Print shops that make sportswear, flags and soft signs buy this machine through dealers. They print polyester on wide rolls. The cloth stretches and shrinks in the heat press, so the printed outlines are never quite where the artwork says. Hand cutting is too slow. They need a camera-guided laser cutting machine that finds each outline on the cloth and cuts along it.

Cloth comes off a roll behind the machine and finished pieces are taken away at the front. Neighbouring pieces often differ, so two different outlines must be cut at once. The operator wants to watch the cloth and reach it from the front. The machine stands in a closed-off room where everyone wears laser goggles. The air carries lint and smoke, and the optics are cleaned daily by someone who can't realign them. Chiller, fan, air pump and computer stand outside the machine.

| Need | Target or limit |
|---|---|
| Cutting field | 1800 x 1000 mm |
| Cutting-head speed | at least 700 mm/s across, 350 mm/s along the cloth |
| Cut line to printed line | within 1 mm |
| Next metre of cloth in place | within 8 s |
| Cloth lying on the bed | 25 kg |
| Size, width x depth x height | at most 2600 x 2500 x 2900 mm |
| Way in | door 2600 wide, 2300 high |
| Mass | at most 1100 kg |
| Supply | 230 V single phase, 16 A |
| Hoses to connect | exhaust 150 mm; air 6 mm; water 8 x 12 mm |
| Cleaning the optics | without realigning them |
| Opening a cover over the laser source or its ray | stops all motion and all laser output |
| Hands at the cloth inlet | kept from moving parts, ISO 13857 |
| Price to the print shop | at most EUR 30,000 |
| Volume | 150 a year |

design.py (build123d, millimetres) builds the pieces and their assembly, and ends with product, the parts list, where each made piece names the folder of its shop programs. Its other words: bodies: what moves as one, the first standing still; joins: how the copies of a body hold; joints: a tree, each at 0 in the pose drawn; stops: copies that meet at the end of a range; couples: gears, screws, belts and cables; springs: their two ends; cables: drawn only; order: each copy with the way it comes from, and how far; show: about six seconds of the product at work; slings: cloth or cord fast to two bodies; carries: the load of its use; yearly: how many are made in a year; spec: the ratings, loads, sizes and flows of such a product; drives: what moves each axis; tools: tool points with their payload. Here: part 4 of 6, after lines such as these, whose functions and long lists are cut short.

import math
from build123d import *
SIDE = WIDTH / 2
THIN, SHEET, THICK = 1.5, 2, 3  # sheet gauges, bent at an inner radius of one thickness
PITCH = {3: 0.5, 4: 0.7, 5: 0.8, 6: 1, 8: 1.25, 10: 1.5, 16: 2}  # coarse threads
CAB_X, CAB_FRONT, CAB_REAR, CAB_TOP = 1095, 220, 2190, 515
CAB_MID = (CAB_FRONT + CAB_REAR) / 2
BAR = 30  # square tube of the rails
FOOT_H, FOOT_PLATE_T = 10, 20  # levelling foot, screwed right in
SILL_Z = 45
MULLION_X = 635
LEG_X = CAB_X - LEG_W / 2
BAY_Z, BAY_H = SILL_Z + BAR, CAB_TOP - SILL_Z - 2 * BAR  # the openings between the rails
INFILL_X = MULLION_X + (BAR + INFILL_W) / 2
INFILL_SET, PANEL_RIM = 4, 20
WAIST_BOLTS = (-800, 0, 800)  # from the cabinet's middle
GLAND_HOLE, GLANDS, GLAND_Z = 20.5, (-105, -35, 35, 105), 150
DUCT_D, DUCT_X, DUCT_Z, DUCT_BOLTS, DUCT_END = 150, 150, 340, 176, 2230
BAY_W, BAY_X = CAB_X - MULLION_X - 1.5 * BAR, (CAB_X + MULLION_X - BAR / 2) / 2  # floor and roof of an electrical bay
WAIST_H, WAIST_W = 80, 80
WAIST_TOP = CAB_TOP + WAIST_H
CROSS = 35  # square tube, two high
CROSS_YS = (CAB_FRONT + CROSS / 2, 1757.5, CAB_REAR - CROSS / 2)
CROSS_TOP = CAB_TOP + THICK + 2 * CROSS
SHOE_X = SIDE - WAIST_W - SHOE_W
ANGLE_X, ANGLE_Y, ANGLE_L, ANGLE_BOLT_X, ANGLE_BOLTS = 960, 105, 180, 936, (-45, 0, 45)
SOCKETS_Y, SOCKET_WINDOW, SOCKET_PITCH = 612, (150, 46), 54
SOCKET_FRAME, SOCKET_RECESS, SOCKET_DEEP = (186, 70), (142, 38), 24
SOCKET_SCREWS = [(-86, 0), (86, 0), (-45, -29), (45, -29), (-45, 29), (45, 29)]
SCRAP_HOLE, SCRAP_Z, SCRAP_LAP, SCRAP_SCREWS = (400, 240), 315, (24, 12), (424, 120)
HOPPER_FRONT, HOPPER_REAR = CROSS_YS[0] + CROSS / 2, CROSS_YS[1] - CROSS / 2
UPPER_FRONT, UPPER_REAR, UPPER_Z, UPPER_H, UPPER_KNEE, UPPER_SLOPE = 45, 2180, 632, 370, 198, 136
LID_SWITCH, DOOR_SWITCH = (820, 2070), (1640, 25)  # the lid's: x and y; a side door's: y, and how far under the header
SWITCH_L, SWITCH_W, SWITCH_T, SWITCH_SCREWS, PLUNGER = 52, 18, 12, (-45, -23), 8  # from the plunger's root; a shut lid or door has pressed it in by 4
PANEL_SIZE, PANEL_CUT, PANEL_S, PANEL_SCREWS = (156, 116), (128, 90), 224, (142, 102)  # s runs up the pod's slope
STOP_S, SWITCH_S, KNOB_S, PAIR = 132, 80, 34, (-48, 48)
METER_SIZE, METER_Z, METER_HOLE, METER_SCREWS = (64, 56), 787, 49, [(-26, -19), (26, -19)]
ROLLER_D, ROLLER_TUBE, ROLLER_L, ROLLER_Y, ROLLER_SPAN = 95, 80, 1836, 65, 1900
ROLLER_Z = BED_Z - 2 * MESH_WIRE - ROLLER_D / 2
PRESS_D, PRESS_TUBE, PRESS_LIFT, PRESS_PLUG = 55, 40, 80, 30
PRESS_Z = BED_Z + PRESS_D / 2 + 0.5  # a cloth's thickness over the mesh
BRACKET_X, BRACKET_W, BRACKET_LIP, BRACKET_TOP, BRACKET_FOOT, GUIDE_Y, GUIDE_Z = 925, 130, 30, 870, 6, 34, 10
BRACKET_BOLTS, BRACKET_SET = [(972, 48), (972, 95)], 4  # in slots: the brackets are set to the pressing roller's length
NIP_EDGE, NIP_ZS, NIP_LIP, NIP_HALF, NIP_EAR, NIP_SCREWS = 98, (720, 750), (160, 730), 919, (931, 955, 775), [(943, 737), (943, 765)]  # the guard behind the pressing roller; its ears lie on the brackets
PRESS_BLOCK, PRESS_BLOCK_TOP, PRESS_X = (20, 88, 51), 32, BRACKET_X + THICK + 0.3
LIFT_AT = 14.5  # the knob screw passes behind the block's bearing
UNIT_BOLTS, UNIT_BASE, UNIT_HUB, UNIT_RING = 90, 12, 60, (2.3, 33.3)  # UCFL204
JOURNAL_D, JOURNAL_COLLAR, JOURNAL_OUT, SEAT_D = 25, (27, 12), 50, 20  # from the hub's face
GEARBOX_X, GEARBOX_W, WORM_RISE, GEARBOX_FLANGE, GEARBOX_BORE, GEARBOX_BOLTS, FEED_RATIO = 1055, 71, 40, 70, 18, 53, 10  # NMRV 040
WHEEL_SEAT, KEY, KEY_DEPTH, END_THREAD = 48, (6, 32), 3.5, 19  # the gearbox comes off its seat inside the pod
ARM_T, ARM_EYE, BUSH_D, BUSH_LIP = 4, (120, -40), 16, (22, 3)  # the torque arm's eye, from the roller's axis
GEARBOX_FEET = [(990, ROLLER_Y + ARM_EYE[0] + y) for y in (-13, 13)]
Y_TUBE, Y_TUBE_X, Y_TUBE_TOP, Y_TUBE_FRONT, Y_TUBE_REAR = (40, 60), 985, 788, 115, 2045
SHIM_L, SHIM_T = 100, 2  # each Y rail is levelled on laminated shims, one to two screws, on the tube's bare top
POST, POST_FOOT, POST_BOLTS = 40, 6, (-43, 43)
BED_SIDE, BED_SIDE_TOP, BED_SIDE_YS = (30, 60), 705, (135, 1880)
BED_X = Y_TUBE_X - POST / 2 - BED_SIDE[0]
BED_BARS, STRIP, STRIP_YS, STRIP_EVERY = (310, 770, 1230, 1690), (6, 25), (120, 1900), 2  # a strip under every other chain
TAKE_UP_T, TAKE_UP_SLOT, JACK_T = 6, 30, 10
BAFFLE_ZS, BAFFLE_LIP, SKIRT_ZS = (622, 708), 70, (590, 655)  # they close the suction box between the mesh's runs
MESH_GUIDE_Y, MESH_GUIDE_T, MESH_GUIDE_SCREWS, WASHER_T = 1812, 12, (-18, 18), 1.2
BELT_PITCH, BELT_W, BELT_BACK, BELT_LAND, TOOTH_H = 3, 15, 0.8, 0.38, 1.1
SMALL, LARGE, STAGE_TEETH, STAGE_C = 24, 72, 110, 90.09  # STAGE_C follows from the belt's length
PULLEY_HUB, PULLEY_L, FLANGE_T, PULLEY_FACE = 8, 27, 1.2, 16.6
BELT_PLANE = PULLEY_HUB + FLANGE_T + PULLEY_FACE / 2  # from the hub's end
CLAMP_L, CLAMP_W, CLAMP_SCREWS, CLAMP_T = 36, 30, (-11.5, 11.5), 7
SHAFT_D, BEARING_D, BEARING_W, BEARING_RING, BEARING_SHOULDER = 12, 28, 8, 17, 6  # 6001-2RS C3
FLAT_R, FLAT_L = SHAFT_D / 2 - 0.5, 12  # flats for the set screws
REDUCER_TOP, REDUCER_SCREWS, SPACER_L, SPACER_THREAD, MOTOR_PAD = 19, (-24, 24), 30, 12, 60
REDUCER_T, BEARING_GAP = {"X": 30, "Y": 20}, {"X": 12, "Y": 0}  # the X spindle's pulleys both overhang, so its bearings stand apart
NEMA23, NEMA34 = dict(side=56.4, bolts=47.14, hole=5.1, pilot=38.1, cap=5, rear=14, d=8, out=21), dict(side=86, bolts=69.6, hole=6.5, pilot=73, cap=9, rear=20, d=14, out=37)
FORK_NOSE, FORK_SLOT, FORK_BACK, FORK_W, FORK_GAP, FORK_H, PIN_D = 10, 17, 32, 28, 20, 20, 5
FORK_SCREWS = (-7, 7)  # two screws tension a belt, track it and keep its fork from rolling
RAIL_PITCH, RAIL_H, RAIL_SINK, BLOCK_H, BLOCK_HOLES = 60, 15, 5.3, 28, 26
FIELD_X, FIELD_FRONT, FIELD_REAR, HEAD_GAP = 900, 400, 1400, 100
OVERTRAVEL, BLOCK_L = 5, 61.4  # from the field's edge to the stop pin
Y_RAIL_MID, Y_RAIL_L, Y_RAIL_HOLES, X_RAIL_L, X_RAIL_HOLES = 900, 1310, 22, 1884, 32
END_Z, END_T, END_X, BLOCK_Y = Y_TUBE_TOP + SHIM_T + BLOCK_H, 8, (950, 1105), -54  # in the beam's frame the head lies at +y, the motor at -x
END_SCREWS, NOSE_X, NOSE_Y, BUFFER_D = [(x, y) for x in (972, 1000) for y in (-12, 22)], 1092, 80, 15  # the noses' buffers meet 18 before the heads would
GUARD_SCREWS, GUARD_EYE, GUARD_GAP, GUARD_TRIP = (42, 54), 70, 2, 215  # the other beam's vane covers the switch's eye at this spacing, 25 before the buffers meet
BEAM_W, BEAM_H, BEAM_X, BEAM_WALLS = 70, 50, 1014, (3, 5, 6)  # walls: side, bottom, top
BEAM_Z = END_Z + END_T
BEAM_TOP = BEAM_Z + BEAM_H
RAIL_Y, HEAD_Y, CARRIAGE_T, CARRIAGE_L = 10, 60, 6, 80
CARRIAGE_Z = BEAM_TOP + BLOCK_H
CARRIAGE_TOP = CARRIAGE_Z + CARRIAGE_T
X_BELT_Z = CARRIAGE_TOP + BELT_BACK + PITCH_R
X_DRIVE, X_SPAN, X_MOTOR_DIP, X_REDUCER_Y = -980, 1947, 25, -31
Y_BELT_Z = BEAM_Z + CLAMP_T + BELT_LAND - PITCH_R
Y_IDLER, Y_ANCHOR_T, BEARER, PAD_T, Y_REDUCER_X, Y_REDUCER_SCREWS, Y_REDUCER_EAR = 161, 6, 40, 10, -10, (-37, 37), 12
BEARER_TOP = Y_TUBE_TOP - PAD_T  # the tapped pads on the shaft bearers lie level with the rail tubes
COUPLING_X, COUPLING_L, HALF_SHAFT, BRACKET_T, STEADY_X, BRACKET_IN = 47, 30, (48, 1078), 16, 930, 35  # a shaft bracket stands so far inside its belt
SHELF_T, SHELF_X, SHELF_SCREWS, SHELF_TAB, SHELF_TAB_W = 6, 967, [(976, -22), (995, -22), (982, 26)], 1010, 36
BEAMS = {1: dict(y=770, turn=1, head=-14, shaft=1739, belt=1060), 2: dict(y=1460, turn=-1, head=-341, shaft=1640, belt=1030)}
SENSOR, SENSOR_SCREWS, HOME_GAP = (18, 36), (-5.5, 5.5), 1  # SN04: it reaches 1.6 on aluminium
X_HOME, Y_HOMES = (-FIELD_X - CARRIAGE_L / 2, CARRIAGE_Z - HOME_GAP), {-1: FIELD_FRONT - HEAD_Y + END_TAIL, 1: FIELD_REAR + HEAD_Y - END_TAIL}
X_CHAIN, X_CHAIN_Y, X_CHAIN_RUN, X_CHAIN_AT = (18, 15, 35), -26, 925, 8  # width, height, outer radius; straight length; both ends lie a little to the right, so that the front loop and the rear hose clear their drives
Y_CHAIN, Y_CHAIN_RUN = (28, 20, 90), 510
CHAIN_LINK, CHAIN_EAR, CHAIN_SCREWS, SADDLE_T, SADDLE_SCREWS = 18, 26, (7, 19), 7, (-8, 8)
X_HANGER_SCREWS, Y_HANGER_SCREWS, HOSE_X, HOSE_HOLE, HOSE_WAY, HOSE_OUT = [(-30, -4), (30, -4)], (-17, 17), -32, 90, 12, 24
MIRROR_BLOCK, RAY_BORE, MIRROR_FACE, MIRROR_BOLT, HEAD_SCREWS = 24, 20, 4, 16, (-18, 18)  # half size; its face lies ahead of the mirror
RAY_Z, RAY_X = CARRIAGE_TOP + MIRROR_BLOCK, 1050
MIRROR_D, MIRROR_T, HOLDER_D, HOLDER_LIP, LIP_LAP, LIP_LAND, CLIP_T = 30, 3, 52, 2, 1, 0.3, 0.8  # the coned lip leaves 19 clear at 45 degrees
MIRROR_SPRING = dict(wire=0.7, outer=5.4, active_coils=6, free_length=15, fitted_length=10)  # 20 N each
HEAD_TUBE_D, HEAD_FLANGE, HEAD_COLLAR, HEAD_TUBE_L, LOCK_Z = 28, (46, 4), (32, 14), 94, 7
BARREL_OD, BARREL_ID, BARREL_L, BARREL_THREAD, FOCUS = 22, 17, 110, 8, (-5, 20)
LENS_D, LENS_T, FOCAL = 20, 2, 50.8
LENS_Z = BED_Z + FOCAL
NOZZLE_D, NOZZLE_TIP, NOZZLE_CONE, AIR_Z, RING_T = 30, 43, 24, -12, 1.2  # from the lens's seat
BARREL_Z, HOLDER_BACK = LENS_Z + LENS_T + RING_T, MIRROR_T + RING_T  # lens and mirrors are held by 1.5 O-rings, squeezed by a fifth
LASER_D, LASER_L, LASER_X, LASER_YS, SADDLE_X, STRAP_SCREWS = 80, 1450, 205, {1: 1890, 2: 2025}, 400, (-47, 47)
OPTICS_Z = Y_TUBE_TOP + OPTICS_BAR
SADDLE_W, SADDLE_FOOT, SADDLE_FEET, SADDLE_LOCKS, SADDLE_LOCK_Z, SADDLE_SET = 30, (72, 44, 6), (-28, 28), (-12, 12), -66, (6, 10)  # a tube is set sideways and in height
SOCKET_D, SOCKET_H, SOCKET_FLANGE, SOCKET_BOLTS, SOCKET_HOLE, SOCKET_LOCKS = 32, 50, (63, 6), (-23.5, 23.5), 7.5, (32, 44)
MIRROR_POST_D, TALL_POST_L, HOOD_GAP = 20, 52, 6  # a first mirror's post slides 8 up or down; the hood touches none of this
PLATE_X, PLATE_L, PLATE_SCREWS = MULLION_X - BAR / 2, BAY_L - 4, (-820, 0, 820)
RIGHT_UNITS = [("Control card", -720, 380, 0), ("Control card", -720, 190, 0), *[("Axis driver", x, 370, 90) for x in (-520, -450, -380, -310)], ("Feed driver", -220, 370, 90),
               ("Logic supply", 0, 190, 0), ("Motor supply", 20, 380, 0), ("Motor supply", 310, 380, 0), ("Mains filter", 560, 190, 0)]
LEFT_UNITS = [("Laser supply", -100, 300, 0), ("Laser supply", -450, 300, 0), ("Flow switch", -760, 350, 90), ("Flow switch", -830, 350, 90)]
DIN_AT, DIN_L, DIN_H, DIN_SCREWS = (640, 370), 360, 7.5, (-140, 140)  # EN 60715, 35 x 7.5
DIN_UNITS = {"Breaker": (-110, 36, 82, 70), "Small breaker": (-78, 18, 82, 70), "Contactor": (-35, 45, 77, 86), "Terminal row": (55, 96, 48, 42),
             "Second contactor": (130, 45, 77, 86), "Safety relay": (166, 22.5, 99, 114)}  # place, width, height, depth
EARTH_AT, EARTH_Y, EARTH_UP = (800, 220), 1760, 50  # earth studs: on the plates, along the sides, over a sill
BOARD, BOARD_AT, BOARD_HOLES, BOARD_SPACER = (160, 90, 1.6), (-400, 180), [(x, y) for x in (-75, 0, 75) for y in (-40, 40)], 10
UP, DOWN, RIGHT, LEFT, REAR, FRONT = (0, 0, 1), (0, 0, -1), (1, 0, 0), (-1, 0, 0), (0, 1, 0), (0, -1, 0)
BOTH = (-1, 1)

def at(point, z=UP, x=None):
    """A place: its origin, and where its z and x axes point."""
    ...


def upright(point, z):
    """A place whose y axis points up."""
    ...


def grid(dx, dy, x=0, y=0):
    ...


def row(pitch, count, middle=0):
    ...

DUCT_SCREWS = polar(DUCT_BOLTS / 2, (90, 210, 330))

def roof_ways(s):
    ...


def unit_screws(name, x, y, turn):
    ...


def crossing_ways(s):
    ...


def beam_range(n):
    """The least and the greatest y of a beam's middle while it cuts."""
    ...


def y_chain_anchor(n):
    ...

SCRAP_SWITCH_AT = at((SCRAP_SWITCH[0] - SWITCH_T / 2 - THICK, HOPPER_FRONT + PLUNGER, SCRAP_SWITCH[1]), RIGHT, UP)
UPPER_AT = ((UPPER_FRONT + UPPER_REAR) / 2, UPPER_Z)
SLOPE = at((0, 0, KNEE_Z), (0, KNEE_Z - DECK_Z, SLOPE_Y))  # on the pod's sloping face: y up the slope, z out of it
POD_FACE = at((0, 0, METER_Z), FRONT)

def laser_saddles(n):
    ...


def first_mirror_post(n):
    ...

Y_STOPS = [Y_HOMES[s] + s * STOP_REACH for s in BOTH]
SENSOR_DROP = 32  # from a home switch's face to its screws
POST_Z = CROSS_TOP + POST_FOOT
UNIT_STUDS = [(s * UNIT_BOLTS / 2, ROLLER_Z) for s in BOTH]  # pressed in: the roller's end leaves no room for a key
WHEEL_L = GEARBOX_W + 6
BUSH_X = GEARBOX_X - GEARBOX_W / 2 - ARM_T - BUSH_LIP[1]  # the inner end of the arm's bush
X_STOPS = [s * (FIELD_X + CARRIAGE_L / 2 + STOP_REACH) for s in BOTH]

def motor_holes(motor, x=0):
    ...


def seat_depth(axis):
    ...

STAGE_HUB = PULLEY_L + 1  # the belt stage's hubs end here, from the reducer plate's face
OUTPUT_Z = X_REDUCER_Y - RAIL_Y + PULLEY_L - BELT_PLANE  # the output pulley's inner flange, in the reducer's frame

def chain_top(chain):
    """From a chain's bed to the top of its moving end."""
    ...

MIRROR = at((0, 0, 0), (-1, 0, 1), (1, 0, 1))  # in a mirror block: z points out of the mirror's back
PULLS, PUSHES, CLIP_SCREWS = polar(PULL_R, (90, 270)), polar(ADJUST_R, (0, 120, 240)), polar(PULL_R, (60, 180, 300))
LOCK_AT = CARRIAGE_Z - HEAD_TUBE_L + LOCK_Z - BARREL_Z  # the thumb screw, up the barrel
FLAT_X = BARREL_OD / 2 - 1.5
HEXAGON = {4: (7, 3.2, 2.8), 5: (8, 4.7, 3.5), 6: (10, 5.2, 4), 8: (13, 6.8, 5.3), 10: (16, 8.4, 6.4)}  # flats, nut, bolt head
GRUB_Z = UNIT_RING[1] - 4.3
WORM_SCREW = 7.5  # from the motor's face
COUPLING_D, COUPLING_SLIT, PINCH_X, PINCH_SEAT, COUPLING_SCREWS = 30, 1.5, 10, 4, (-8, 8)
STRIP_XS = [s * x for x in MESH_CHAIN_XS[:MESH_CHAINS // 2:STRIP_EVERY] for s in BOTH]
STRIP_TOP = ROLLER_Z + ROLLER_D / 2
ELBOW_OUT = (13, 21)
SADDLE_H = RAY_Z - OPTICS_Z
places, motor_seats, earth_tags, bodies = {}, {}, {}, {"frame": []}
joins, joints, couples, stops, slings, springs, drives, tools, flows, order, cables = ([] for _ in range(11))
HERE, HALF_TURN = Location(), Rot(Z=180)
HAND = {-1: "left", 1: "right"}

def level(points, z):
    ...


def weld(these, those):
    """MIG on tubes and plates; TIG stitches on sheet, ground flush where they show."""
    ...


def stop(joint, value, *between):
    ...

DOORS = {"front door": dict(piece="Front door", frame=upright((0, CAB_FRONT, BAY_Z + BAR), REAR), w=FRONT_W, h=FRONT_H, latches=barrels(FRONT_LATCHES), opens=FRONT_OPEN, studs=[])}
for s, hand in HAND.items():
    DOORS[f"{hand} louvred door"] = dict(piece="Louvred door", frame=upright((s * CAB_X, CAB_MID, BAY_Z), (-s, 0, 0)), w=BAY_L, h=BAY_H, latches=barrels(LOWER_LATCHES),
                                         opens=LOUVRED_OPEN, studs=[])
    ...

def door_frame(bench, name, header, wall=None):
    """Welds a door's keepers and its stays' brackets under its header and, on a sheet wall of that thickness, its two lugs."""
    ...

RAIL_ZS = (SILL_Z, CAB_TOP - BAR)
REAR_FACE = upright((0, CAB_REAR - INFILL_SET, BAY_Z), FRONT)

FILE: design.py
def cabinet_end(bench, panel):
    """Legs, rails, mullions and panels; y = 0 is the outer face."""
    legs = [bench.put("Leg", Pos(-LEG_X, BAR / 2))]
    rails = [bench.put("Long rail", Pos(0, BAR / 2, z), RIGHT, weld=legs) for z in RAIL_ZS]
    legs.append(bench.put("Leg", Pos(LEG_X, BAR / 2), RIGHT, weld=rails))
    mullions = [bench.put("Mullion", Pos(s * MULLION_X, BAR / 2, BAY_Z), FRONT, weld=rails) for s in BOTH]
    for s, leg, mullion in zip(BOTH, legs, mullions):
        bench.put("Foot plate", Pos(s * LEG_X, BAR / 2, FOOT_H), DOWN, weld=[leg])
        bench.put(panel, upright((s * INFILL_X, INFILL_SET, BAY_Z), REAR), FRONT, weld=[leg, mullion, *rails])
    return legs, rails, mullions


def cabinet(shop):
    front, rear = shop.on(Pos(Y=CAB_FRONT)), shop.aside(Pos(Y=CAB_REAR) * HALF_TURN)
    legs, rails, mullions = cabinet_end(front, "Infill")
    bars = [front.put("Door bar", Pos(0, BAR / 2, z), FRONT, weld=mullions) for z in (BAY_Z, BAY_Z + BAY_H - BAR)]
    door_frame(shop, "front door", bars[1])
    rear_legs, rear_rails, rear_mullions = cabinet_end(rear, "Service panel")
    rear.put("Exhaust panel", upright((0, INFILL_SET, BAY_Z), REAR), FRONT, weld=rear_mullions + rear_rails)
    roofs = {}
    for s, leg, rear_leg in zip(BOTH, legs, rear_legs[::-1]):
        side = shop.on(Pos(Y=CAB_MID) * (HERE if s > 0 else HALF_TURN))
        outer = [side.put(piece, Pos(CAB_X - BAR / 2, 0, z), RIGHT, weld=[leg]) for piece, z in zip(("Side sill", "Top rail"), RAIL_ZS)]
        inner = [side.put("Plate rail", Pos(MULLION_X, 0, z), LEFT, weld=[rail]) for z, rail in zip(RAIL_ZS, rails)]
        side.put("Bay floor", Pos(BAY_X, 0, SILL_Z + INFILL_SET), DOWN, weld=[outer[0], inner[0]])
        top = shop.on(Pos(s * BAY_X, CAB_MID, CAB_TOP - INFILL_SET - PANEL_RIM))
        roofs[s] = top, top.put(f"{HAND[s].title()} bay roof", weld=[outer[1], inner[1]])
        door_frame(shop, f"{HAND[s]} louvred door", outer[1])
        weld(outer, [rear_leg])
        joins.extend([a, b, "weld"] for a, b in zip(inner, rear_rails))
    shop.fit("cabinet rear", rear, REAR)
    for s, (top, sheet) in roofs.items():  # once the cabinet is welded and coated
        top.grommets("Roof grommet", level(roof_ways(s), THIN), sheet)
    shop.several("Foot", [Pos(p) for p in grid(2 * LEG_X, CAB_REAR - CAB_FRONT - BAR, 0, CAB_MID)], DOWN)
    panel, glands = shop.on(REAR_FACE), [(s * INFILL_X + x, GLAND_Z - BAY_Z) for s in BOTH for x in GLANDS]
    panel.screw("Gland", level(glands, 0), DOWN)
    panel.screw("Gland nut", level(glands, THIN))


def plate_frame(s):
    return upright((s * PLATE_X, CAB_MID, 0), (s, 0, 0))


def electrics(shop, s):
    plate, units = shop.aside(plate_frame(s)), RIGHT_UNITS if s > 0 else LEFT_UNITS
    sheet = plate.put("Control plate" if s > 0 else "Supply plate")
    plate.grommets("Plate grommet", crossing_ways(s), sheet)
    plate.step([plate.copy(name, Pos(x, y) * Rot(Z=turn)) for name, x, y, turn in units], UP, 120)
    plate.screw("Button screw M3x6", level([p for unit in units for p in unit_screws(*unit)], 2))
    plate.screw("Cap screw M5x12", [(*EARTH_AT, -THICK)], DOWN)
    plate.on(Pos(EARTH_AT)).earth(sheet)
    if s > 0:
        din, board = plate.on(Pos(DIN_AT)), plate.on(Pos(BOARD_AT))
        rail = din.put("DIN rail")
        din.screw("Button screw M4x8", [(x, 0, 1) for x in DIN_SCREWS])
        for name, (x, *_) in DIN_UNITS.items():
            din.put(name, Pos(X=x), UP, snap=[rail])
        board.several("Board spacer", [Pos(p) for p in BOARD_HOLES])
        board.put("Interlock board", Pos(Z=BOARD_SPACER))
        board.screw("Cap screw M3x16", level(BOARD_HOLES, BOARD_SPACER + BOARD[2]))
    shop = shop.on(plate_frame(s))
    shop.fit("electrical plate", plate, [(0, 0, -130), (0, 500, 0)])
    shop.screw("Cap screw M5x16", [(x, z + BAR / 2, -THICK) for x in PLATE_SCREWS for z in RAIL_ZS], DOWN)


SOCKET_FACE = upright((SIDE, SOCKETS_Y, CAB_TOP + WAIST_H / 2), RIGHT)


def waist(shop):
    band = shop.aside()
    channels = [band.put("Left waist", Pos(-SIDE, 0, CAB_TOP))]
    lower = [band.put("Cross tube", Pos(0, y, CAB_TOP + THICK), RIGHT, weld=channels) for y in CROSS_YS]
    upper = [band.put(piece, Pos(0, y, CROSS_TOP - CROSS), RIGHT, weld=[under]) for piece, y, under in zip(("Bed bearer", "Bed bearer", "Cross tube"), CROSS_YS, lower)]
    channels.append(band.put("Right waist", Pos(SIDE, 0, CAB_TOP), RIGHT, weld=lower))
    for s, channel in zip(BOTH, channels):
        shoe = band.put(f"{HAND[s].title()} shoe", Pos(s * SHOE_X, 0, CAB_TOP), FRONT, 250, weld=[lower[0], upper[0]])
        band.put("Shoe cap", upright((s * (SHOE_X + SIDE) / 2, 0, CAB_TOP + WAIST_H / 2), REAR), FRONT, weld=[shoe, channel])
    ends = [band.put(piece, upright((0, y, 0), REAR), DOWN, weld=[lower[k], upper[k]]) for k, (piece, y) in enumerate((("Hopper front", HOPPER_FRONT), ("Hopper rear", HOPPER_REAR - THIN)))]
    band.put("Hopper", Pos(Y=HOPPER_REAR - THIN), DOWN, 450, weld=ends)
    switch = band.on(SCRAP_SWITCH_AT)
    switch.put("Hatch switch plate", HERE, LEFT, weld=ends[:1])
    hatch = band.on(upright((0, HOPPER_FRONT, SCRAP_Z), FRONT))
    hatch.put("Scrap hatch")
    hatch.screw("Button screw M4x6", level(grid(*SCRAP_SCREWS), THIN))
    switch.put("Hatch switch", Pos(Z=THICK), [(0, -12, 0), (0, 0, 60)])
    switch.screw("Cap screw M3x16", [(0, y, THICK + SWITCH_T) for y in SWITCH_SCREWS])
    for s in BOTH:
        pod = band.on(Pos(s * ANGLE_X, ANGLE_Y, CAB_TOP) * (HERE if s > 0 else HALF_TURN))
        pod.put("Pod angle", HERE, DOWN)
        pod.screw("Hex bolt M8x12", [(ANGLE_BOLT_X - ANGLE_X, y, -THICK) for y in ANGLE_BOLTS], DOWN)
    sockets, spots = band.aside(SOCKET_FACE), [(s * SOCKET_PITCH / 2, 0) for s in BOTH]
    sockets.put("Socket frame", weld=[sockets.put("Socket plate", Pos(Z=-SOCKET_DEEP))])
    sockets.several("Data socket", [Pos(*p, THIN - SOCKET_DEEP) for p in spots], UP, 60)
    sockets.screw("Socket nut", level(spots, -SOCKET_DEEP), DOWN)
    band.fit("socket plate", sockets, RIGHT, 80)
    band.on(SOCKET_FACE).screw("Button screw M3x6", level(SOCKET_SCREWS, THIN))
    band.put("Gearbox bracket", Pos(-BUSH_X, ROLLER_Y + ARM_EYE[0], WAIST_TOP))
    band.bolt("Cap screw M6x12", "Washer M6", [(-x, y, WAIST_TOP + THICK) for x, y in GEARBOX_FEET])
    shop.fit("waist", band, UP, 400)
    for s in BOTH:
        shop.bolt("Cap screw M6x20", "Shaft washer", [(s * (CAB_X - BAR / 2), CAB_MID + y, CAB_TOP + THICK) for y in WAIST_BOLTS], UP, [(-s * 40, 0, 0), (0, 0, 100)])
        seat = REAR_FACE * Pos(s * DUCT_X, DUCT_Z - BAY_Z)
        duct = shop.aside(seat)
        duct.put("Duct flange", Pos(Z=-THICK), DOWN, weld=[duct.put("Duct", Pos(Z=CAB_REAR - INFILL_SET - DUCT_END))])
        shop.fit("duct", duct, REAR, 500)
        shop.on(seat).screw("Cap screw M4x8", level(DUCT_SCREWS, -THICK), DOWN)


# Bed and conveyor
REAR_ROLLER_Y = ROLLER_Y + ROLLER_SPAN
TAKE_UP_X = BED_X + BED_SIDE[0]


def bed_frame(shop):
    bed, across, rail_tubes = shop.aside(), {}, []
    for s, hand in HAND.items():
        half = bed if s < 0 else bed.aside()
        bearer = half.put(f"{hand.title()} rail tube", Pos(s * Y_TUBE_X, 0, Y_TUBE_TOP))
        rail_tubes.append(bearer)
        half.put("Bearing pad", Pos(s * (BEAMS[1]["belt"] - BRACKET_IN), BEAMS[1]["shaft"], Y_TUBE_TOP), (s, 0, 0), weld=[bearer])
        half.put("Idler anchor", upright((s * Y_TUBE_X, Y_TUBE_FRONT - Y_ANCHOR_T * (s < 0), Y_TUBE_TOP), (0, -s, 0)), FRONT, weld=[bearer])
        posts = [half.put("Post", Pos(s * Y_TUBE_X, y, POST_Z), DOWN, weld=[bearer]) for y in CROSS_YS[:2]]
        for y, post in zip(CROSS_YS, posts):
            half.put("Post foot", Pos(s * Y_TUBE_X, y, CROSS_TOP), DOWN, weld=[post])
        side = half.put("Bed side", Pos(s * (BED_X + BED_SIDE[0] / 2), 0, BED_SIDE_TOP), (-s, 0, 0), weld=posts)
        half.put("Bed skirt", upright((s * BED_X, (HOPPER_FRONT + HOPPER_REAR) / 2, sum(SKIRT_ZS) / 2), (-s, 0, 0)), (-s, 0, 0), weld=[side])
        half.put("Take-up plate", upright((s * TAKE_UP_X - TAKE_UP_T * (s < 0), REAR_ROLLER_Y, ROLLER_Z), RIGHT), (s, 0, 0), weld=[side])
        half.put("Jack plate", upright((s * (BED_X + BED_SIDE[0] / 2), BED_SIDE_YS[1], BED_SIDE_TOP - BED_SIDE[1] / 2), REAR), (-s, 0, 0), weld=[side])
        if s < 0:
            across["bars"] = [bed.put("Bed bar", Pos(0, y, STRIP_TOP - STRIP[1]), RIGHT, weld=[side]) for y in BED_BARS]
            bed.put("Bed baffle", Pos(Y=BED_BARS[0] - BAR / 2) * HALF_TURN, UP, weld=across["bars"][:1])
            bed.put("Bed baffle", Pos(Y=BED_BARS[-1] + BAR / 2), UP, weld=across["bars"][-1:])
            for x in STRIP_XS:
                bed.put("Bed strip", Pos(x, 0, STRIP_TOP), UP, weld=across["bars"])
            across["bearers"] = [bed.put("Shaft bearer", Pos(0, beam["shaft"], BEARER_TOP), RIGHT, weld=[bearer]) for beam in BEAMS.values()]
        else:
            bed.fit("bed side", half, RIGHT)
            weld(across["bars"], [side])
            weld(across["bearers"], [bearer])
    for (n, beam), bearer in zip(BEAMS.items(), across["bearers"]):
        for pad, x in (("Bearing pad", -STEADY_X), ("Reducer pad", Y_REDUCER_X - REDUCER_T["Y"] / 2), ("Bearing pad", STEADY_X)):
            bed.put(pad, Pos(x, beam["shaft"], Y_TUBE_TOP), weld=[bearer])
        bed.put("Optics bearer", Pos(0, LASER_YS[n] - MIRROR_BOLT / 2, OPTICS_Z), weld=rail_tubes)
    shop.fit("bed frame", bed, UP, 300)
    for y, out in zip(CROSS_YS, (-400, 600)):
        shop.bolt("Cap screw M6x20", "Shaft washer", [(s * Y_TUBE_X + x, y, POST_Z) for s in BOTH for x in POST_BOLTS], UP, [(0, out, 0)])


def rubber_cover(bench, piece, shell):
    """Wound on raw, vulcanised, and ground true on the welded roller's own journals."""
    return bench.put(piece, HERE, "wound", glue=[shell])


def roller(bench, driven=False):
    """The frame's z is the roller's axis. Returns the sleeve and the left journal."""
    shell, journals = bench.put("Roller tube"), []
    for s in BOTH:
        end = bench.aside((HERE if s > 0 else Rot(Y=180)) * Pos(Z=ROLLER_L / 2))
        hub = end.put("Roller hub")
        journals.append(end.put("Drive journal" if driven and s < 0 else "Journal", press=[hub], weld=[hub]))
        bench.fit("roller end", end, (0, 0, s))
        weld([hub], [shell])
    return rubber_cover(bench, "Roller sleeve", shell), journals[0]


def bearing_unit(bench, turns, way=UP, travel=100):
    bench.step([bench.copy("Bearing housing"), bench.copy("Bearing insert", body=turns)], way, travel)


def ball_bearing(bench, place, turns, seat, way=UP):
    """Presses a 6001 into its seat; returns its inner ring."""
    outer, inner = bench.step([bench.copy("Bearing outer ring", place), bench.copy("Bearing inner ring", place, turns)], way, 30)
    joins.append([outer, seat, "press"])
    return inner


def feed_drive(shop, journal):
    axis = upright((-GEARBOX_X, ROLLER_Y, ROLLER_Z), RIGHT)
    shop.on(axis, "feed").put("Key", at((0, GEARBOX_BORE / 2 - KEY_DEPTH, (WHEEL_L - WHEEL_SEAT) / 2), REAR, UP), REAR, 20, press=[journal])
    gear, flange_face = shop.aside(axis), at((GEARBOX_FLANGE, WORM_RISE, 0), LEFT, UP)
    _, wheel, worm = gear.step([gear.copy("Gearbox"), gear.copy("Worm wheel", body="feed"), gear.copy("Worm", flange_face, "feed rotor")])
    motor = gear.on(flange_face)
    motor_seats["feed"] = motor.frame
    pair = motor.step([motor.copy("Feed motor"), motor.copy("Feed rotor", body="feed rotor")], DOWN, 50)
    motor.screw("Cap screw M6x20", level(motor_holes(NEMA34), -NEMA34["cap"]), DOWN)
    motor.on(body="feed rotor").screw("Set screw M4x5", [(0, NEMA34["d"] / 2 + 4.5, WORM_SCREW)], REAR, [(0, 30, 0)])
    arm = gear.put("Torque arm", Pos(Z=GEARBOX_W / 2))
    gear.screw("Cap screw M6x12", level(grid(GEARBOX_BOLTS, GEARBOX_BOLTS), GEARBOX_W / 2 + ARM_T))
    for z, side in ((0, DOWN), (ARM_T, UP)):
        gear.put("Arm bush", at((*ARM_EYE, GEARBOX_W / 2 + z), side), side, 20, press=[arm])
    shop.fit("feed drive", gear, LEFT, 180)
    shop.on(axis).bolt("Cap screw M6x20", "Shaft washer", [(*ARM_EYE, GEARBOX_W / 2 - BUSH_LIP[1])], DOWN)
    shop.on(axis, "feed").bolt("Cap screw M6x45", "Shaft washer", [(0, 0, -WHEEL_L / 2)], DOWN)  # with thread locker; the key carries the torque
    motor.joint("feed rotor", "hinge", (0, 0, 0), UP)
    couples.append({"follows": "feed rotor", "drive": "feed", "ratio": FEED_RATIO, "between": [worm, wheel], "unit": True})
    drives.append({"joint": "feed", "by": pair, "rated": 24, "peak": 36, "speed": 195})


def conveyor(shop):
    front_axis, press_axis, rear_axis = (upright((0, y, z), RIGHT) for y, z in ((ROLLER_Y, ROLLER_Z), (ROLLER_Y, PRESS_Z), (REAR_ROLLER_Y, ROLLER_Z)))
    front = shop.aside()
    sleeve_front, journal = roller(front.on(front_axis, "feed"), driven=True)
    press = front.aside(press_axis, "press roller")
    shell = press.put("Press tube")
    press_journals = [press.put("Press journal", at((0, 0, s * ROLLER_L / 2), (0, 0, s)), (0, 0, s), weld=[shell]) for s in BOTH]
    rubber_cover(press, "Press sleeve", shell)
    brackets, caps, knobs = {}, {}, {}
    for s in BOTH:
        stand = front.aside(upright((s * BRACKET_X, ROLLER_Y, 0), (s, 0, 0)))
        brackets[s] = stand.put("Roller bracket")
        stand.put("Bracket foot", at((-s * BRACKET_W / 2, WAIST_TOP + BRACKET_FOOT * (s < 0), 0), (0, s, 0), UP), FRONT, weld=[brackets[s]])
        caps[s] = stand.put("Bracket cap", at((0, BRACKET_TOP, 0), REAR, UP), REAR, weld=[brackets[s]])
        bearing_unit(stand.on(Pos(0, ROLLER_Z, THICK)), "feed")
        stand.screw("Lock nut M10", level(UNIT_STUDS, THICK + UNIT_BASE))
        front.fit("roller stand", stand, (s, 0, 0), 200)
        front.on(body="feed").screw("Set screw M6x6", [(s * (BRACKET_X + THICK + GRUB_Z), ROLLER_Y, ROLLER_Z + SEAT_D / 2 + 5.99)])
        if s < 0:
            front.fit("press roller", press, RIGHT)
    for s, press_journal in zip(BOTH, press_journals):
        seat = upright((s * PRESS_X, ROLLER_Y, PRESS_Z), (-s, 0, 0))
        slide = front.aside(seat, "press lift")
        joins.append([ball_bearing(slide, Pos(Z=-BEARING_W), "press roller", slide.put("Press block")), press_journal, "press"])
        front.fit("press block", slide, (s, 0, 0))
        slide = front.on(seat, "press lift")
        guides = slide.screw("Shoulder screw", [(k * GUIDE_Y, GUIDE_Z, 0) for k in BOTH])
        cap = slide.on(at((0, BRACKET_TOP + BRACKET_FOOT - PRESS_Z, -LIFT_AT), REAR))
        knobs[s] = (cap, cap.put("Knob screw", HERE, UP, 130, f"{HAND[s]} knob"))
    front.put("Nip guard", HERE, REAR)
    front.screw("Button screw M3x6", [(s * x, ROLLER_Y + BRACKET_W / 2 + SHEET, z) for s in BOTH for x, z in NIP_SCREWS], REAR)
    shop.fit("front rollers", front, [(0, 0, 3), (0, -200, 0)])
    shop.bolt("Cap screw M6x16", "Washer M6", [(s * x, y, WAIST_TOP + BRACKET_FOOT) for s in BOTH for x, y in BRACKET_BOLTS])
    shop.joint("feed", "hinge", (0, ROLLER_Y, ROLLER_Z), RIGHT)
    shop.joint("press lift", "slide", (0, ROLLER_Y, PRESS_Z), UP, range=[0, PRESS_LIFT], holds_by="hand")  # it sinks until its knobs rest on the caps
    shop.on(body="press lift").joint("press roller", "hinge", (0, ROLLER_Y, PRESS_Z), RIGHT)
    for s, (cap, knob) in knobs.items():  # screwed down onto its cap, a knob holds its end of the roller at any height
        cap.joint(f"{HAND[s]} knob", "screw", (0, 0, 0), DOWN, pitch=PITCH[6], range=[0, 360 * PRESS_LIFT / PITCH[6]], after={"press lift": PRESS_LIFT})
        stop(f"{HAND[s]} knob", 360 * PRESS_LIFT / PITCH[6], knob, caps[s])
    stop("press lift", 0, knobs[1][1], caps[1])
    stop("press lift", PRESS_LIFT, guides[0], brackets[1])
    feed_drive(shop, journal)

    shop.screw("Hex bolt M10x70", [(s * (BED_X + BED_SIDE[0] / 2), REAR_ROLLER_Y - UNIT_HUB / 2 - HEXAGON[10][2], ROLLER_Z) for s in BOTH], REAR)
    rear = shop.aside()
    sleeve_rear, _ = roller(rear.on(rear_axis, "rear roller"))
    seats = [at((s * TAKE_UP_X, REAR_ROLLER_Y, ROLLER_Z), (-s, 0, 0), UP) for s in BOTH]
    for seat in seats:
        bearing_unit(rear.on(seat), "rear roller", DOWN)
        rear.on(seat, "rear roller").screw("Set screw M6x6", [(0, SEAT_D / 2 + 5.99, GRUB_Z)], REAR)
    shop.fit("rear roller", rear, REAR, 150)
    for seat in seats:
        shop.on(seat).screw("Button screw M10x35", [(k * UNIT_BOLTS / 2, 0, -TAKE_UP_T) for k in BOTH], DOWN)
        shop.on(seat).several("Lock nut M10", [Pos(k * UNIT_BOLTS / 2, 0, UNIT_BASE) for k in BOTH], UP, 19)
    shop.joint("rear roller", "hinge", (0, REAR_ROLLER_Y, ROLLER_Z), RIGHT)
    mesh = shop.step([shop.copy(piece, front_axis) for piece in ("Mesh chains", "Mesh wires")], "threaded")  # round both rollers, and closed with its last wire
    joins.append([*mesh, "linked"])
    for s in BOTH:
        guide = shop.on(Pos(s * (BED_X + BED_SIDE[0] / 2), MESH_GUIDE_Y, BED_SIDE_TOP) * (HERE if s > 0 else HALF_TURN))
        guide.put("Mesh guide")
        guide.bolt("Cap screw M5x25", "Guide washer", [(0, y, MESH_GUIDE_T) for y in MESH_GUIDE_SCREWS])
    couples.append({"follows": "rear roller", "drive": "feed", "between": [sleeve_rear, sleeve_front], "belt": mesh[0]})


# Gantry
DEGREES_PER_MM = 360 / (SMALL * BELT_PITCH)


def pulley_on(bench, piece, place, flat=FLAT_R, way=DOWN):
    """Slides a pulley on, and sets its screw, with thread locker, on the shaft's flat."""
    seat = bench.on(place)
    name = seat.put(piece, HERE, way, 40)
    seat.screw("Set screw M4x6", [(0, flat + 6, PULLEY_HUB / 2)], REAR)
    return name


def reducer(bench, axis, name, motor_side=HERE, flat_side=HERE):
    """Plate, bearings, spindle, motor and the 3:1 belt stage. Returns the motor's two parts and the spindle."""
    turns, rotor_body, t, feet = f"{name} spindle", f"{name} rotor", REDUCER_T[axis], motor_holes(NEMA23, STAGE_C)
    plate = bench.put(f"{axis} reducer plate")
    rings = [ball_bearing(bench, Pos(Z=-seat_depth(axis)), turns, plate)]
    if BEARING_GAP[axis]:
        bench.put("Bearing spacer", Pos(Z=BEARING_W - seat_depth(axis)), UP, 30)
        bench.put("Inner spacer", Pos(Z=BEARING_W - seat_depth(axis)), UP, 30, turns)
    rings.append(ball_bearing(bench, Pos(Z=-BEARING_W), turns, plate))
    shaft, stage = bench.on(flat_side, turns), bench.on(motor_side)
    spindle_copy = shaft.put(f"{axis} spindle", HERE, DOWN, 90, press=rings)
    unit = stage.aside()
    motor = unit.on(at((STAGE_C, 0, SPACER_L), DOWN, FRONT))
    motor_seats[name] = motor.frame
    pair = motor.step([motor.copy(f"{axis} motor"), motor.copy(f"{axis} rotor", body=rotor_body)])
    small = pulley_on(motor.on(body=rotor_body), "Motor pulley", Pos(Z=SPACER_L - STAGE_HUB), NEMA23["d"] / 2 - 0.5, UP)
    stage_belt = unit.put("Stage belt", Pos(Z=STAGE_HUB - BELT_PLANE), [(60, 0, 0), (0, 0, -40)])
    unit.several("Motor spacer", [Pos(p) for p in feet], DOWN, 40)
    unit.screw("Cap screw M4x12", level(feet, SPACER_L + NEMA23["cap"]))
    stage.fit("motor", unit, UP, 80)
    large = pulley_on(shaft, "Large pulley", at((0, 0, STAGE_HUB), DOWN, LEFT))
    stage.bolt(f"Cap screw M4x{t + 10}", "Washer M4", level(feet, -t), DOWN)  # tightened with the motor drawn out along its slots
    stage.joint(rotor_body, "hinge", (STAGE_C, 0, 0), UP)
    couples.append({"follows": rotor_body, "drive": turns, "between": [small, large], "belt": stage_belt})
    return pair, spindle_copy


def idler(bench, place, name, anchor, thickness, screw):
    """The fork is drawn toward its anchor, whose near face is that far from the idler. Its screws are threaded to the head, for their lock nuts."""
    fork = bench.aside(place)
    body = fork.put("Idler fork")
    axle = at((0, 0, 0), REAR)
    wheel, _ = fork.step([fork.copy("Idler", axle, name), fork.copy("Idler core", axle * Pos(Z=0.05 - FORK_GAP / 2))], RIGHT, 40)
    fork.put("Idler pin", axle * Pos(Z=-FORK_W / 2), REAR, 40, press=[body])
    bench = bench.on(place)
    bench.screw(screw, [(-anchor - thickness, y, 0) for y in FORK_SCREWS], LEFT)
    bench.screw("Nut M5", [(-anchor, y, 0) for y in FORK_SCREWS], RIGHT)
    bench.fit("idler", fork, RIGHT, 20)
    bench.joint(name, "hinge", (0, 0, 0), REAR)
    return wheel


def mirror_unit(bench):
    """Two springs draw the holder against the tips of three fine adjusters."""
    cell, spring_top = bench.on(MIRROR), HOLDER_BACK + MIRROR_SPRING["fitted_length"]
    cell.put("Mirror holder")
    cell.put("Mirror", HERE, UP, 20)
    cell.put("Mirror ring", Pos(Z=MIRROR_T + RING_T / 2), UP, 20)
    cell.put("Mirror clip", Pos(Z=HOLDER_BACK), UP, 30)
    cell.screw("Button screw M3x6", level(CLIP_SCREWS, HOLDER_BACK + CLIP_T))
    cell.screw("Adjuster", level(PUSHES, 14 - MIRROR_FACE))
    cell.put("Mirror block", MIRROR.inverse(), DOWN, 30)
    for p, spring in zip(PULLS, cell.screw("Mirror spring", level(PULLS, HOLDER_BACK))):
        springs.append({"copy": spring, "from": [cell.body, cell.point((*p, HOLDER_BACK))], "to": [cell.body, cell.point((*p, spring_top))]})
    cell.screw("Cap screw M3x25", level(PULLS, spring_top))  # with thread locker


def standing_mirror(bench, place, out=()):
    """A mirror is screwed onto its post."""
    px, py, _ = (place * Pos(MIRROR_BOLT, 0, -MIRROR_BOLT)).position
    unit = bench.aside(place)
    mirror_unit(unit)
    bench.fit("mirror", unit, [(0, 0, 90), *out])
    bench.screw("Cap screw M5x60", [(px, py, RAY_Z + MIRROR_BLOCK)], UP, out)


def y_rails(shop):
    """The first rail is shimmed level and set to a straightedge; the second is set from it with a dial gauge. Returns each beam's stop pin on the right."""
    pins = {}
    for s in BOTH:
        seat = shop.on(at((s * Y_TUBE_X, 0, Y_TUBE_TOP), UP, REAR))
        seat.several("Rail shim", [Pos(X=x) for x in row(2 * RAIL_PITCH, Y_RAIL_HOLES // 2, Y_RAIL_MID)])
        top = seat.on(Pos(Z=SHIM_T))
        top.put("Y rail", Pos(X=Y_RAIL_MID))
        top.screw("Cap screw M4x20", [(x, 0, RAIL_H - RAIL_SINK) for x in row(RAIL_PITCH, Y_RAIL_HOLES, Y_RAIL_MID)])
        for n, beam in BEAMS.items():
            x = beam["y"] + beam["turn"] * BLOCK_Y
            top.put("Rail block", Pos(X=x), [(Y_STOPS[1] + 35 - x, 0, 0), (0, 0, 100)], body=f"beam {n}")
        pins[1], pins[2] = seat.screw("Y stop pin", [(x, 0, 0) for x in Y_STOPS])
        switch = shop.on(upright((s * (Y_TUBE_X - Y_TUBE[0] / 2), Y_HOMES[s], END_Z - HOME_GAP), (-s, 0, 0)))
        home_switch(switch)
    return pins


def home_switch(bench):
    bench.put("Home switch", HERE, UP, 30)
    bench.screw("Cap screw M3x10", [(x, -SENSOR_DROP - 6, 5) for x in SENSOR_SCREWS])


def y_drive(shop, n):
    """Returns the pulleys and the idlers, left and right."""
    name, y, turns, bracket_x = f"Y{n}", BEAMS[n]["shaft"], f"Y{n} spindle", BEAMS[n]["belt"] - BRACKET_IN
    unit = shop.aside(at((Y_REDUCER_X, y, Y_BELT_Z), RIGHT, UP))
    pair, middle = reducer(unit, "Y", name, flat_side=Rot(Z=-90))
    shop.fit("Y reducer", unit, UP, 150)
    shop.screw("Cap screw M6x20", [(Y_REDUCER_X - REDUCER_T["Y"] / 2, y + dy, Y_TUBE_TOP + Y_REDUCER_EAR) for dy in Y_REDUCER_SCREWS])
    pulleys, idlers = {}, {}
    for s in BOTH:
        outward = upright((0, y, Y_BELT_Z), (s, 0, 0))
        line = shop.on(outward, turns)
        coupling = line.put("Coupling", Pos(Z=COUPLING_X), UP, 30, clamp=[middle])
        half = shop.aside(outward)
        seat = bracket_x + BRACKET_T / 2
        ring = ball_bearing(half, Pos(Z=seat - BEARING_W), turns, half.put("Shaft bracket", Pos(Z=seat)))
        shaft = half.put("Half shaft", Pos(Z=HALF_SHAFT[0]), DOWN, 120, turns, press=[ring])  # both its seats are push fits with retaining compound
        steady = half.aside(at((0, 0, STEADY_X - BRACKET_T / 2), DOWN, LEFT))
        joins.append([ball_bearing(steady, Pos(Z=-BEARING_W), turns, steady.put("Shaft bracket")), shaft, "press"])
        half.fit("steady bracket", steady, DOWN, STEADY_X)
        pulleys[s] = pulley_on(half.on(body=turns), "Drive pulley", at((0, 0, BEAMS[n]["belt"] + BELT_PLANE), DOWN, LEFT))
        shop.on(outward).fit("half shaft", half, [(0, 0, 70), (0, 100, 0)])
        shop.on(outward).screw("Cap screw M6x60", [(x, REDUCER_TOP, z) for z in (STEADY_X, bracket_x) for x in REDUCER_SCREWS], REAR)
        line.screw("Cap screw M4x12", [(PINCH_X, PINCH_SEAT, COUPLING_X + z) for z in COUPLING_SCREWS], REAR)
        joins.append([coupling, shaft, "clamp"])
        idlers[s] = idler(shop, at((s * BEAMS[n]["belt"], Y_IDLER, Y_BELT_Z), UP, REAR), f"{name} {HAND[s]} idler", Y_IDLER - Y_TUBE_FRONT, Y_ANCHOR_T, "Hex bolt M5x30")
    shop.joint(turns, "hinge", (0, y, Y_BELT_Z), LEFT)
    drives.append({"joint": name, "by": pair, "rated": 235, "peak": 420, "speed": 400})
    return pulleys, idlers

def head(beam, n, x):
    """The carriage with its optics. Returns the carriage."""
    body, barrel_body = f"head {n}", f"barrel {n}"
    unit = beam.aside(Pos(X=x), body)
    carriage = unit.put("Carriage", Pos(Z=CARRIAGE_Z))
    mirror_block = unit.aside(Pos(0, HEAD_Y, RAY_Z))
    mirror_unit(mirror_block)
    unit.fit("mirror", mirror_block)
    unit.put("Head tube", Pos(0, HEAD_Y, CARRIAGE_Z), DOWN)
    unit.screw("Cap screw M4x16", [(0, HEAD_Y + y, CARRIAGE_Z - HEAD_FLANGE[1]) for y in HEAD_SCREWS], DOWN)
    lens = unit.aside(Pos(0, HEAD_Y, LENS_Z), barrel_body)
    nozzle = lens.put("Nozzle")
    lens.put("Air elbow", at((-NOZZLE_D / 2, 0, AIR_Z), LEFT, UP), LEFT, 20)
    lens.put("Lens", HERE, UP, 20)
    lens.put("Lens ring", Pos(Z=LENS_T + RING_T / 2), UP, 20)
    barrel = lens.put("Lens barrel", Pos(Z=BARREL_Z - LENS_Z), UP, 20)  # screwed in finger-tight, against the ring
    unit.fit("lens barrel", lens, DOWN)
    screw, = unit.screw("Focus screw", [(FLAT_X + 10, HEAD_Y, BARREL_Z + LOCK_AT)], RIGHT)
    beam.fit("head", unit, UP, 220)
    unit.joint(f"focus {n}", "slide", (0, HEAD_Y, BARREL_Z + LOCK_AT), UP, barrel_body, range=list(FOCUS), holds_by=[screw, barrel])
    for end in FOCUS:
        stop(f"focus {n}", end, screw, barrel)
    tools.append({"on": nozzle, "at": lens.point((0, 0, -NOZZLE_TIP)), "payload_kg": 0})
    flows.append({"of": "air", "bar": 1, "in": lens.point((-NOZZLE_D / 2 - ELBOW_OUT[0], 0, AIR_Z + ELBOW_OUT[1] - 2)), "out": lens.point((0, 0, 1 - NOZZLE_TIP)), "bore": 1.5})
    return carriage


def beam_frame(n):
    return Pos(Y=BEAMS[n]["y"]) * (HERE if BEAMS[n]["turn"] > 0 else HALF_TURN)


def chain_frames(n):
    """The fixed ends of a beam's two drag chains; the X chain's is in the beam's frame."""
    turn = BEAMS[n]["turn"]
    return at((-turn * NOSE_X, y_chain_anchor(n), WAIST_TOP), UP, FRONT), at((turn * X_CHAIN_AT, X_CHAIN_Y, BEAM_TOP), UP, (turn, 0, 0))


def gantry(shop, n):
    """Sets a beam on its blocks. Returns its bench, and the copies that stop it, stop its head and grip its belts."""
    spec, body = BEAMS[n], f"beam {n}"
    x, turn = spec["head"], spec["turn"]
    beam = shop.aside(beam_frame(n), body)
    beam.put("Beam", Pos(Z=BEAM_Z))
    plates = beam.several("End plate", [Pos(Z=END_Z), Pos(Z=BEAM_Z) * Rot(Y=180)], DOWN)
    beam.screw("Cap screw M5x16", [(s * ex, ey, END_Z) for s in BOTH for ex, ey in END_SCREWS], DOWN)
    top = beam.on(Pos(0, RAIL_Y, BEAM_TOP))
    top.put("X rail")
    top.screw("Cap screw M4x16", [(rx, 0, RAIL_H - RAIL_SINK) for rx in row(RAIL_PITCH, X_RAIL_HOLES)])
    top.put("Rail block", Pos(X=x), LEFT, X_RAIL_L // 2 + x + 120, f"head {n}")
    pins = top.screw("X stop pin", [(bx, 0, 0) for bx in X_STOPS])
    home_switch(beam.on(upright((X_HOME[0], BEAM_W / 2, X_HOME[1]), REAR)))
    for s, piece, t, screw in ((-1, "Guard switch", 5, "Cap screw M3x12"), (1, "Guard vane", SHEET, "Cap screw M3x8")):
        beam.put(piece, Pos(s * NOSE_X, 0, BEAM_Z))
        beam.screw(screw, [(s * NOSE_X, y, BEAM_Z + t) for y in GUARD_SCREWS])
    buffers = beam.screw("Buffer", [(s * NOSE_X, NOSE_Y, END_Z + END_T / 2) for s in BOTH], REAR)
    shop.fit("beam", beam, UP, 200)
    beam = shop.on(beam_frame(n), body)
    beam.screw("Cap screw M4x12", [(s * bx, by, BEAM_Z) for s in BOTH for bx, by in grid(BLOCK_HOLES, BLOCK_HOLES, Y_TUBE_X, BLOCK_Y)])
    clamps = {turn * s: beam.put("Belt clamp", at((s * spec["belt"], BLOCK_Y, BEAM_Z + CLAMP_T), DOWN, REAR)) for s in BOTH}
    return dict(bench=beam, right_plate=plates[turn < 0], pins=pins, buffers=buffers, clamps=clamps)


def y_belts(shop, beam, n, pulleys, idlers, clamps):
    spec, name = BEAMS[n], f"Y{n}"
    cap_z = BEAM_Z + CLAMP_T + BELT_LAND + BELT_BACK
    for s in BOTH:
        y_belt = shop.put(("Front", "Rear")[n - 1] + " Y belt", upright((s * spec["belt"], Y_IDLER, Y_BELT_Z), RIGHT), "threaded")
        seat = beam.on(at((spec["turn"] * s * spec["belt"], BLOCK_Y, cap_z), UP, REAR))
        seat.put("Clamp cap")
        seat.screw("Cap screw M4x20", [(0, y, THICK) for y in CLAMP_SCREWS])
        couples.append({"follows": f"{name} {HAND[s]} idler", "drive": f"{name} spindle", "between": [idlers[s], pulleys[s]], "belt": y_belt})
    couples.append({"follows": f"{name} spindle", "drive": name, "ratio": DEGREES_PER_MM, "between": [pulleys[1], clamps[1]], "belt": y_belt})
    fixed_end = shop.on(chain_frames(n)[0])
    fixed_end.put(HAND[-spec["turn"]].title() + " Y chain", HERE, (0, -spec["turn"], 0))
    fixed_end.screw("Button screw M4x8", [(x, 0, 2) for x in CHAIN_SCREWS])
    seat, bottom = Pos(-NOSE_X, BLOCK_Y, END_Z) * HALF_TURN, WAIST_TOP + chain_top(Y_CHAIN) - END_Z
    hanger = beam.aside(seat)
    hanger.put("Y hanger")
    hanger.put("Y chain end", at((0, 0, bottom), UP, REAR), DOWN)
    hanger.screw("Cap screw M3x8", [(0, y, bottom + SHEET) for y in SADDLE_SCREWS])
    beam.fit("chain hanger", hanger, [(0, -spec["turn"] * 40, 0), (-100, 0, 0)])
    beam.on(seat).screw("Cap screw M4x12", [(0, y, END_T) for y in Y_HANGER_SCREWS])


def x_axis(beam, n, pins):
    spec, name, turns, which = BEAMS[n], f"X{n}", f"X{n} spindle", ("Front", "Rear")[n - 1]
    x, turn = spec["head"], spec["turn"]
    unit = beam.aside(at((X_DRIVE, X_REDUCER_Y, X_BELT_Z), FRONT))
    pair, _ = reducer(unit, "X", name, Rot(Z=180 + X_MOTOR_DIP))
    drive_pulley = pulley_on(unit.on(body=turns), "Drive pulley", Pos(Z=OUTPUT_Z - PULLEY_L))
    beam.fit("X reducer", unit, UP, 150)
    beam.screw("Cap screw M6x75", [(X_DRIVE + dx, X_REDUCER_Y + REDUCER_T["X"] / 2, X_BELT_Z + REDUCER_TOP) for dx in REDUCER_SCREWS])
    shelf = beam.aside()
    shelf.put("Mirror shelf", Pos(Z=BEAM_TOP))
    post = (RAY_X - MIRROR_BOLT, HEAD_Y + turn * MIRROR_BOLT)
    shelf.put("Short post", Pos(*post, BEAM_TOP + SHELF_T))
    shelf.screw("Cap screw M5x16", [(*post, BEAM_TOP)], DOWN)
    standing_mirror(shelf, at((RAY_X, HEAD_Y, RAY_Z), RIGHT, (0, turn, 0)))
    beam.fit("mirror shelf", shelf)
    beam.screw("Cap screw M5x12", level(SHELF_SCREWS, BEAM_TOP + SHELF_T))
    idler_x = X_DRIVE + X_SPAN
    wheel = idler(beam, at((idler_x, RAIL_Y, X_BELT_Z), UP, LEFT), f"{name} idler", SHELF_TAB - idler_x, SHELF_T, "Cap screw M5x25")
    fixed_end = beam.on(chain_frames(n)[1])
    fixed_end.put(f"{which} X chain")
    fixed_end.screw("Button screw M4x8", [(cx, 0, 2) for cx in CHAIN_SCREWS], UP, [(0, -turn * 40, 0), (0, 0, 100)])
    plate = head(beam, n, x)
    carriage = beam.on(Pos(x, 0, CARRIAGE_TOP), f"head {n}")
    carriage.screw("Countersunk screw M4x10", grid(BLOCK_HOLES, BLOCK_HOLES, 0, RAIL_Y))
    hanger, top = carriage.aside(), BEAM_TOP + chain_top(X_CHAIN) - CARRIAGE_TOP
    hanger.put("X hanger")
    hanger.put("X chain end", Pos(turn * X_CHAIN_AT, X_CHAIN_Y, top), DOWN)
    hanger.screw("Cap screw M3x8", [(turn * X_CHAIN_AT + sx, X_CHAIN_Y, top + THIN) for sx in SADDLE_SCREWS])
    carriage.fit("chain hanger", hanger)
    carriage.screw("Button screw M4x6", level(X_HANGER_SCREWS, THIN))
    x_belt = beam.put("X belt", at((X_DRIVE, RAIL_Y, X_BELT_Z), FRONT), "threaded")
    land = BELT_BACK + BELT_LAND
    clamp = carriage.put("Belt clamp", Pos(0, RAIL_Y, land), [(0, 0, 3), (45, 0, 0), (0, 0, 2), (0, 40, 0), (0, 0, 60)])
    carriage.screw("Cap screw M4x12", [(0, RAIL_Y + y, land + CLAMP_T) for y in CLAMP_SCREWS])
    ends = [s * (FIELD_X + OVERTRAVEL) - turn * x for s in BOTH]
    beam.joint(name, "slide", (x, RAIL_Y, CARRIAGE_Z), (turn, 0, 0), f"head {n}", range=ends)
    for end, pin in zip(ends, pins[::turn]):
        stop(name, end, plate, pin)
    beam.joint(turns, "hinge", (X_DRIVE, RAIL_Y, X_BELT_Z), (0, -turn, 0))
    couples.append({"follows": turns, "drive": name, "ratio": DEGREES_PER_MM, "between": [drive_pulley, clamp], "belt": x_belt})
    couples.append({"follows": f"{name} idler", "drive": turns, "between": [wheel, drive_pulley], "belt": x_belt})
    drives.append({"joint": name, "by": pair, "rated": 100, "peak": 270, "speed": 800})


def gantries(shop, y_pins, wheels):
    built = {n: gantry(shop, n) for n in BEAMS}
    for n, beam in built.items():
        y_belts(shop, beam["bench"], n, *wheels[n], beam["clamps"])
    nearest, front, rear = 2 * (NOSE_Y + BUFFER_D), beam_range(1)[0] - OVERTRAVEL, beam_range(2)[1] + OVERTRAVEL
    for n, beam in built.items():
        x_axis(beam["bench"], n, beam["pins"])
        ends = [y - BEAMS[n]["y"] for y in ((front, BEAMS[2]["y"] - nearest) if n == 1 else (front + nearest, rear))]
        parked = {"after": {"Y1": front - BEAMS[1]["y"]}} if n == 2 else {}
        shop.joint(f"Y{n}", "slide", (0, BEAMS[n]["y"], END_Z), REAR, f"beam {n}", range=ends, **parked)
        stop(f"Y{n}", ends[n - 1], beam["right_plate"], y_pins[n])
        stop(f"Y{n}", ends[2 - n], beam["buffers"][0], built[3 - n]["buffers"][1])


# Hood
def push_button(bench, place, t, way_in, parts=("Switch bezel", "Switch button")):
    seat = bench.on(place)
    seat.step([seat.copy(piece) for piece in parts], UP, 30)
    seat.put("Contact block", Pos(Z=-t), way_in)


def controls(bench):
    slope, from_below = bench.on(SLOPE), [(0, 0, -120), (-250, 0, 0)]
    panel = slope.on(Pos(Y=PANEL_S))
    case, *faces = panel.step([panel.copy(piece) for piece in ("Keypad", "Screen", "Panel keys")], UP, 40)
    joins.extend([face, case, "glue"] for face in faces)
    panel.screw("Button screw M3x6", level(grid(*PANEL_SCREWS), -SHEET), DOWN)
    push_button(slope, Pos(Y=STOP_S), SHEET, from_below, ("Stop collar", "Stop head"))
    for x, kind in zip(PAIR, ("Start", "Switch")):
        push_button(slope, Pos(x, SWITCH_S), SHEET, from_below, (f"{kind} bezel", f"{kind} button"))
        seat = slope.on(Pos(x, KNOB_S))
        pot = seat.put("Potentiometer", Pos(Z=-SHEET), from_below)
        seat.put("Potentiometer nut", HERE, UP, 25)
        seat.put("Current knob", Pos(Z=3), UP, 25, press=[pot])
        meter = bench.on(POD_FACE * Pos(X=x))
        meter.put("Meter", HERE, UP, 50)
        meter.screw("Button screw M3x6", level(METER_SCREWS, -SHEET), DOWN)


def laser_frame(n):
    return upright((BEAMS[n]["turn"] * LASER_X, LASER_YS[n], RAY_Z), (BEAMS[n]["turn"], 0, 0))


def optics_feet(shop, n):
    """What stands on an optics bearer before the hood comes down over it."""
    for x, y in laser_saddles(n):
        shop.put("Saddle foot", Pos(x, y, RAY_Z))
        shop.bolt("Cap screw M5x16", "Washer M5", [(x + dx, y, OPTICS_Z + SADDLE_FOOT[2]) for dx in SADDLE_FEET])
    seat = shop.on(Pos(*first_mirror_post(n), OPTICS_Z) * (HERE if BEAMS[n]["turn"] > 0 else HALF_TURN))
    seat.put("Post socket")
    seat.bolt("Cap screw M5x16", "Guide washer", [(x, 0, SOCKET_FLANGE[1]) for x in SOCKET_BOLTS])
    seat.put("Tall post", Pos(Z=SADDLE_H - MIRROR_BLOCK - TALL_POST_L))
    seat.screw("Set screw M6x6", [(MIRROR_POST_D / 2 + 5.98, 0, z) for z in SOCKET_LOCKS], RIGHT)


def laser(shop, n):
    turn, saddles = BEAMS[n]["turn"], laser_saddles(n)
    standing_mirror(shop, at((turn * RAY_X, LASER_YS[n], RAY_Z), REAR, (-turn, 0, 0)), [(-turn * 300, 0, 0), (0, 0, 300)])
    shop.several("Tube saddle", [Pos(x, y, RAY_Z) for x, y in saddles], [(0, 0, 50), (0, turn * 20, 0), (0, 0, 290)])
    shop.bolt("Cap screw M5x16", "Washer M5", [(x + SADDLE_W / 2 + SADDLE_FOOT[2], y + dy, RAY_Z + SADDLE_LOCK_Z) for x, y in saddles for dy in SADDLE_LOCKS], RIGHT)
    glass, ends = shop.aside(laser_frame(n)), [at((0, 0, s * (LASER_L / 2 - 20)), (0, 0, s)) for s in BOTH]
    jacket, *caps = glass.step([glass.copy("Laser tube"), *[glass.copy("Laser cap", end) for end in ends]])
    joins.extend([cap, jacket, "glue"] for cap in caps)
    glass.put("Anode boot", ends[0], DOWN, 60, snap=caps[:1])
    shop.on(laser_frame(n)).fit("laser tube", glass, [(0, 60, 0), (0, 0, -LASER_X), (0, 250, 0)])
    joins.extend([strap, jacket, "clamp"] for strap in shop.several("Tube strap", [Pos(x, y, RAY_Z) for x, y in saddles], UP, 240))
    shop.screw("Cap screw M4x16", [(x, y + dy, RAY_Z + 4) for x, y in saddles for dy in STRAP_SCREWS])


def door_switch_frame(s):
    return DOORS[f"{HAND[s]} side door"]["frame"] * at((s * (UPPER_AT[0] - DOOR_SWITCH[0]), UPPER_H - DOOR_SWITCH[1], THIN + PLUNGER), LEFT, REAR)


def guard_switch(bench, piece):
    """It comes in by the opening that it guards."""
    out = (0, 150, 0)
    bench.put(piece, Pos(Z=THICK), [(0, 0, 20), out])
    bench.screw("Cap screw M3x16", [(0, y, THICK + SWITCH_T) for y in SWITCH_SCREWS], UP, [out])
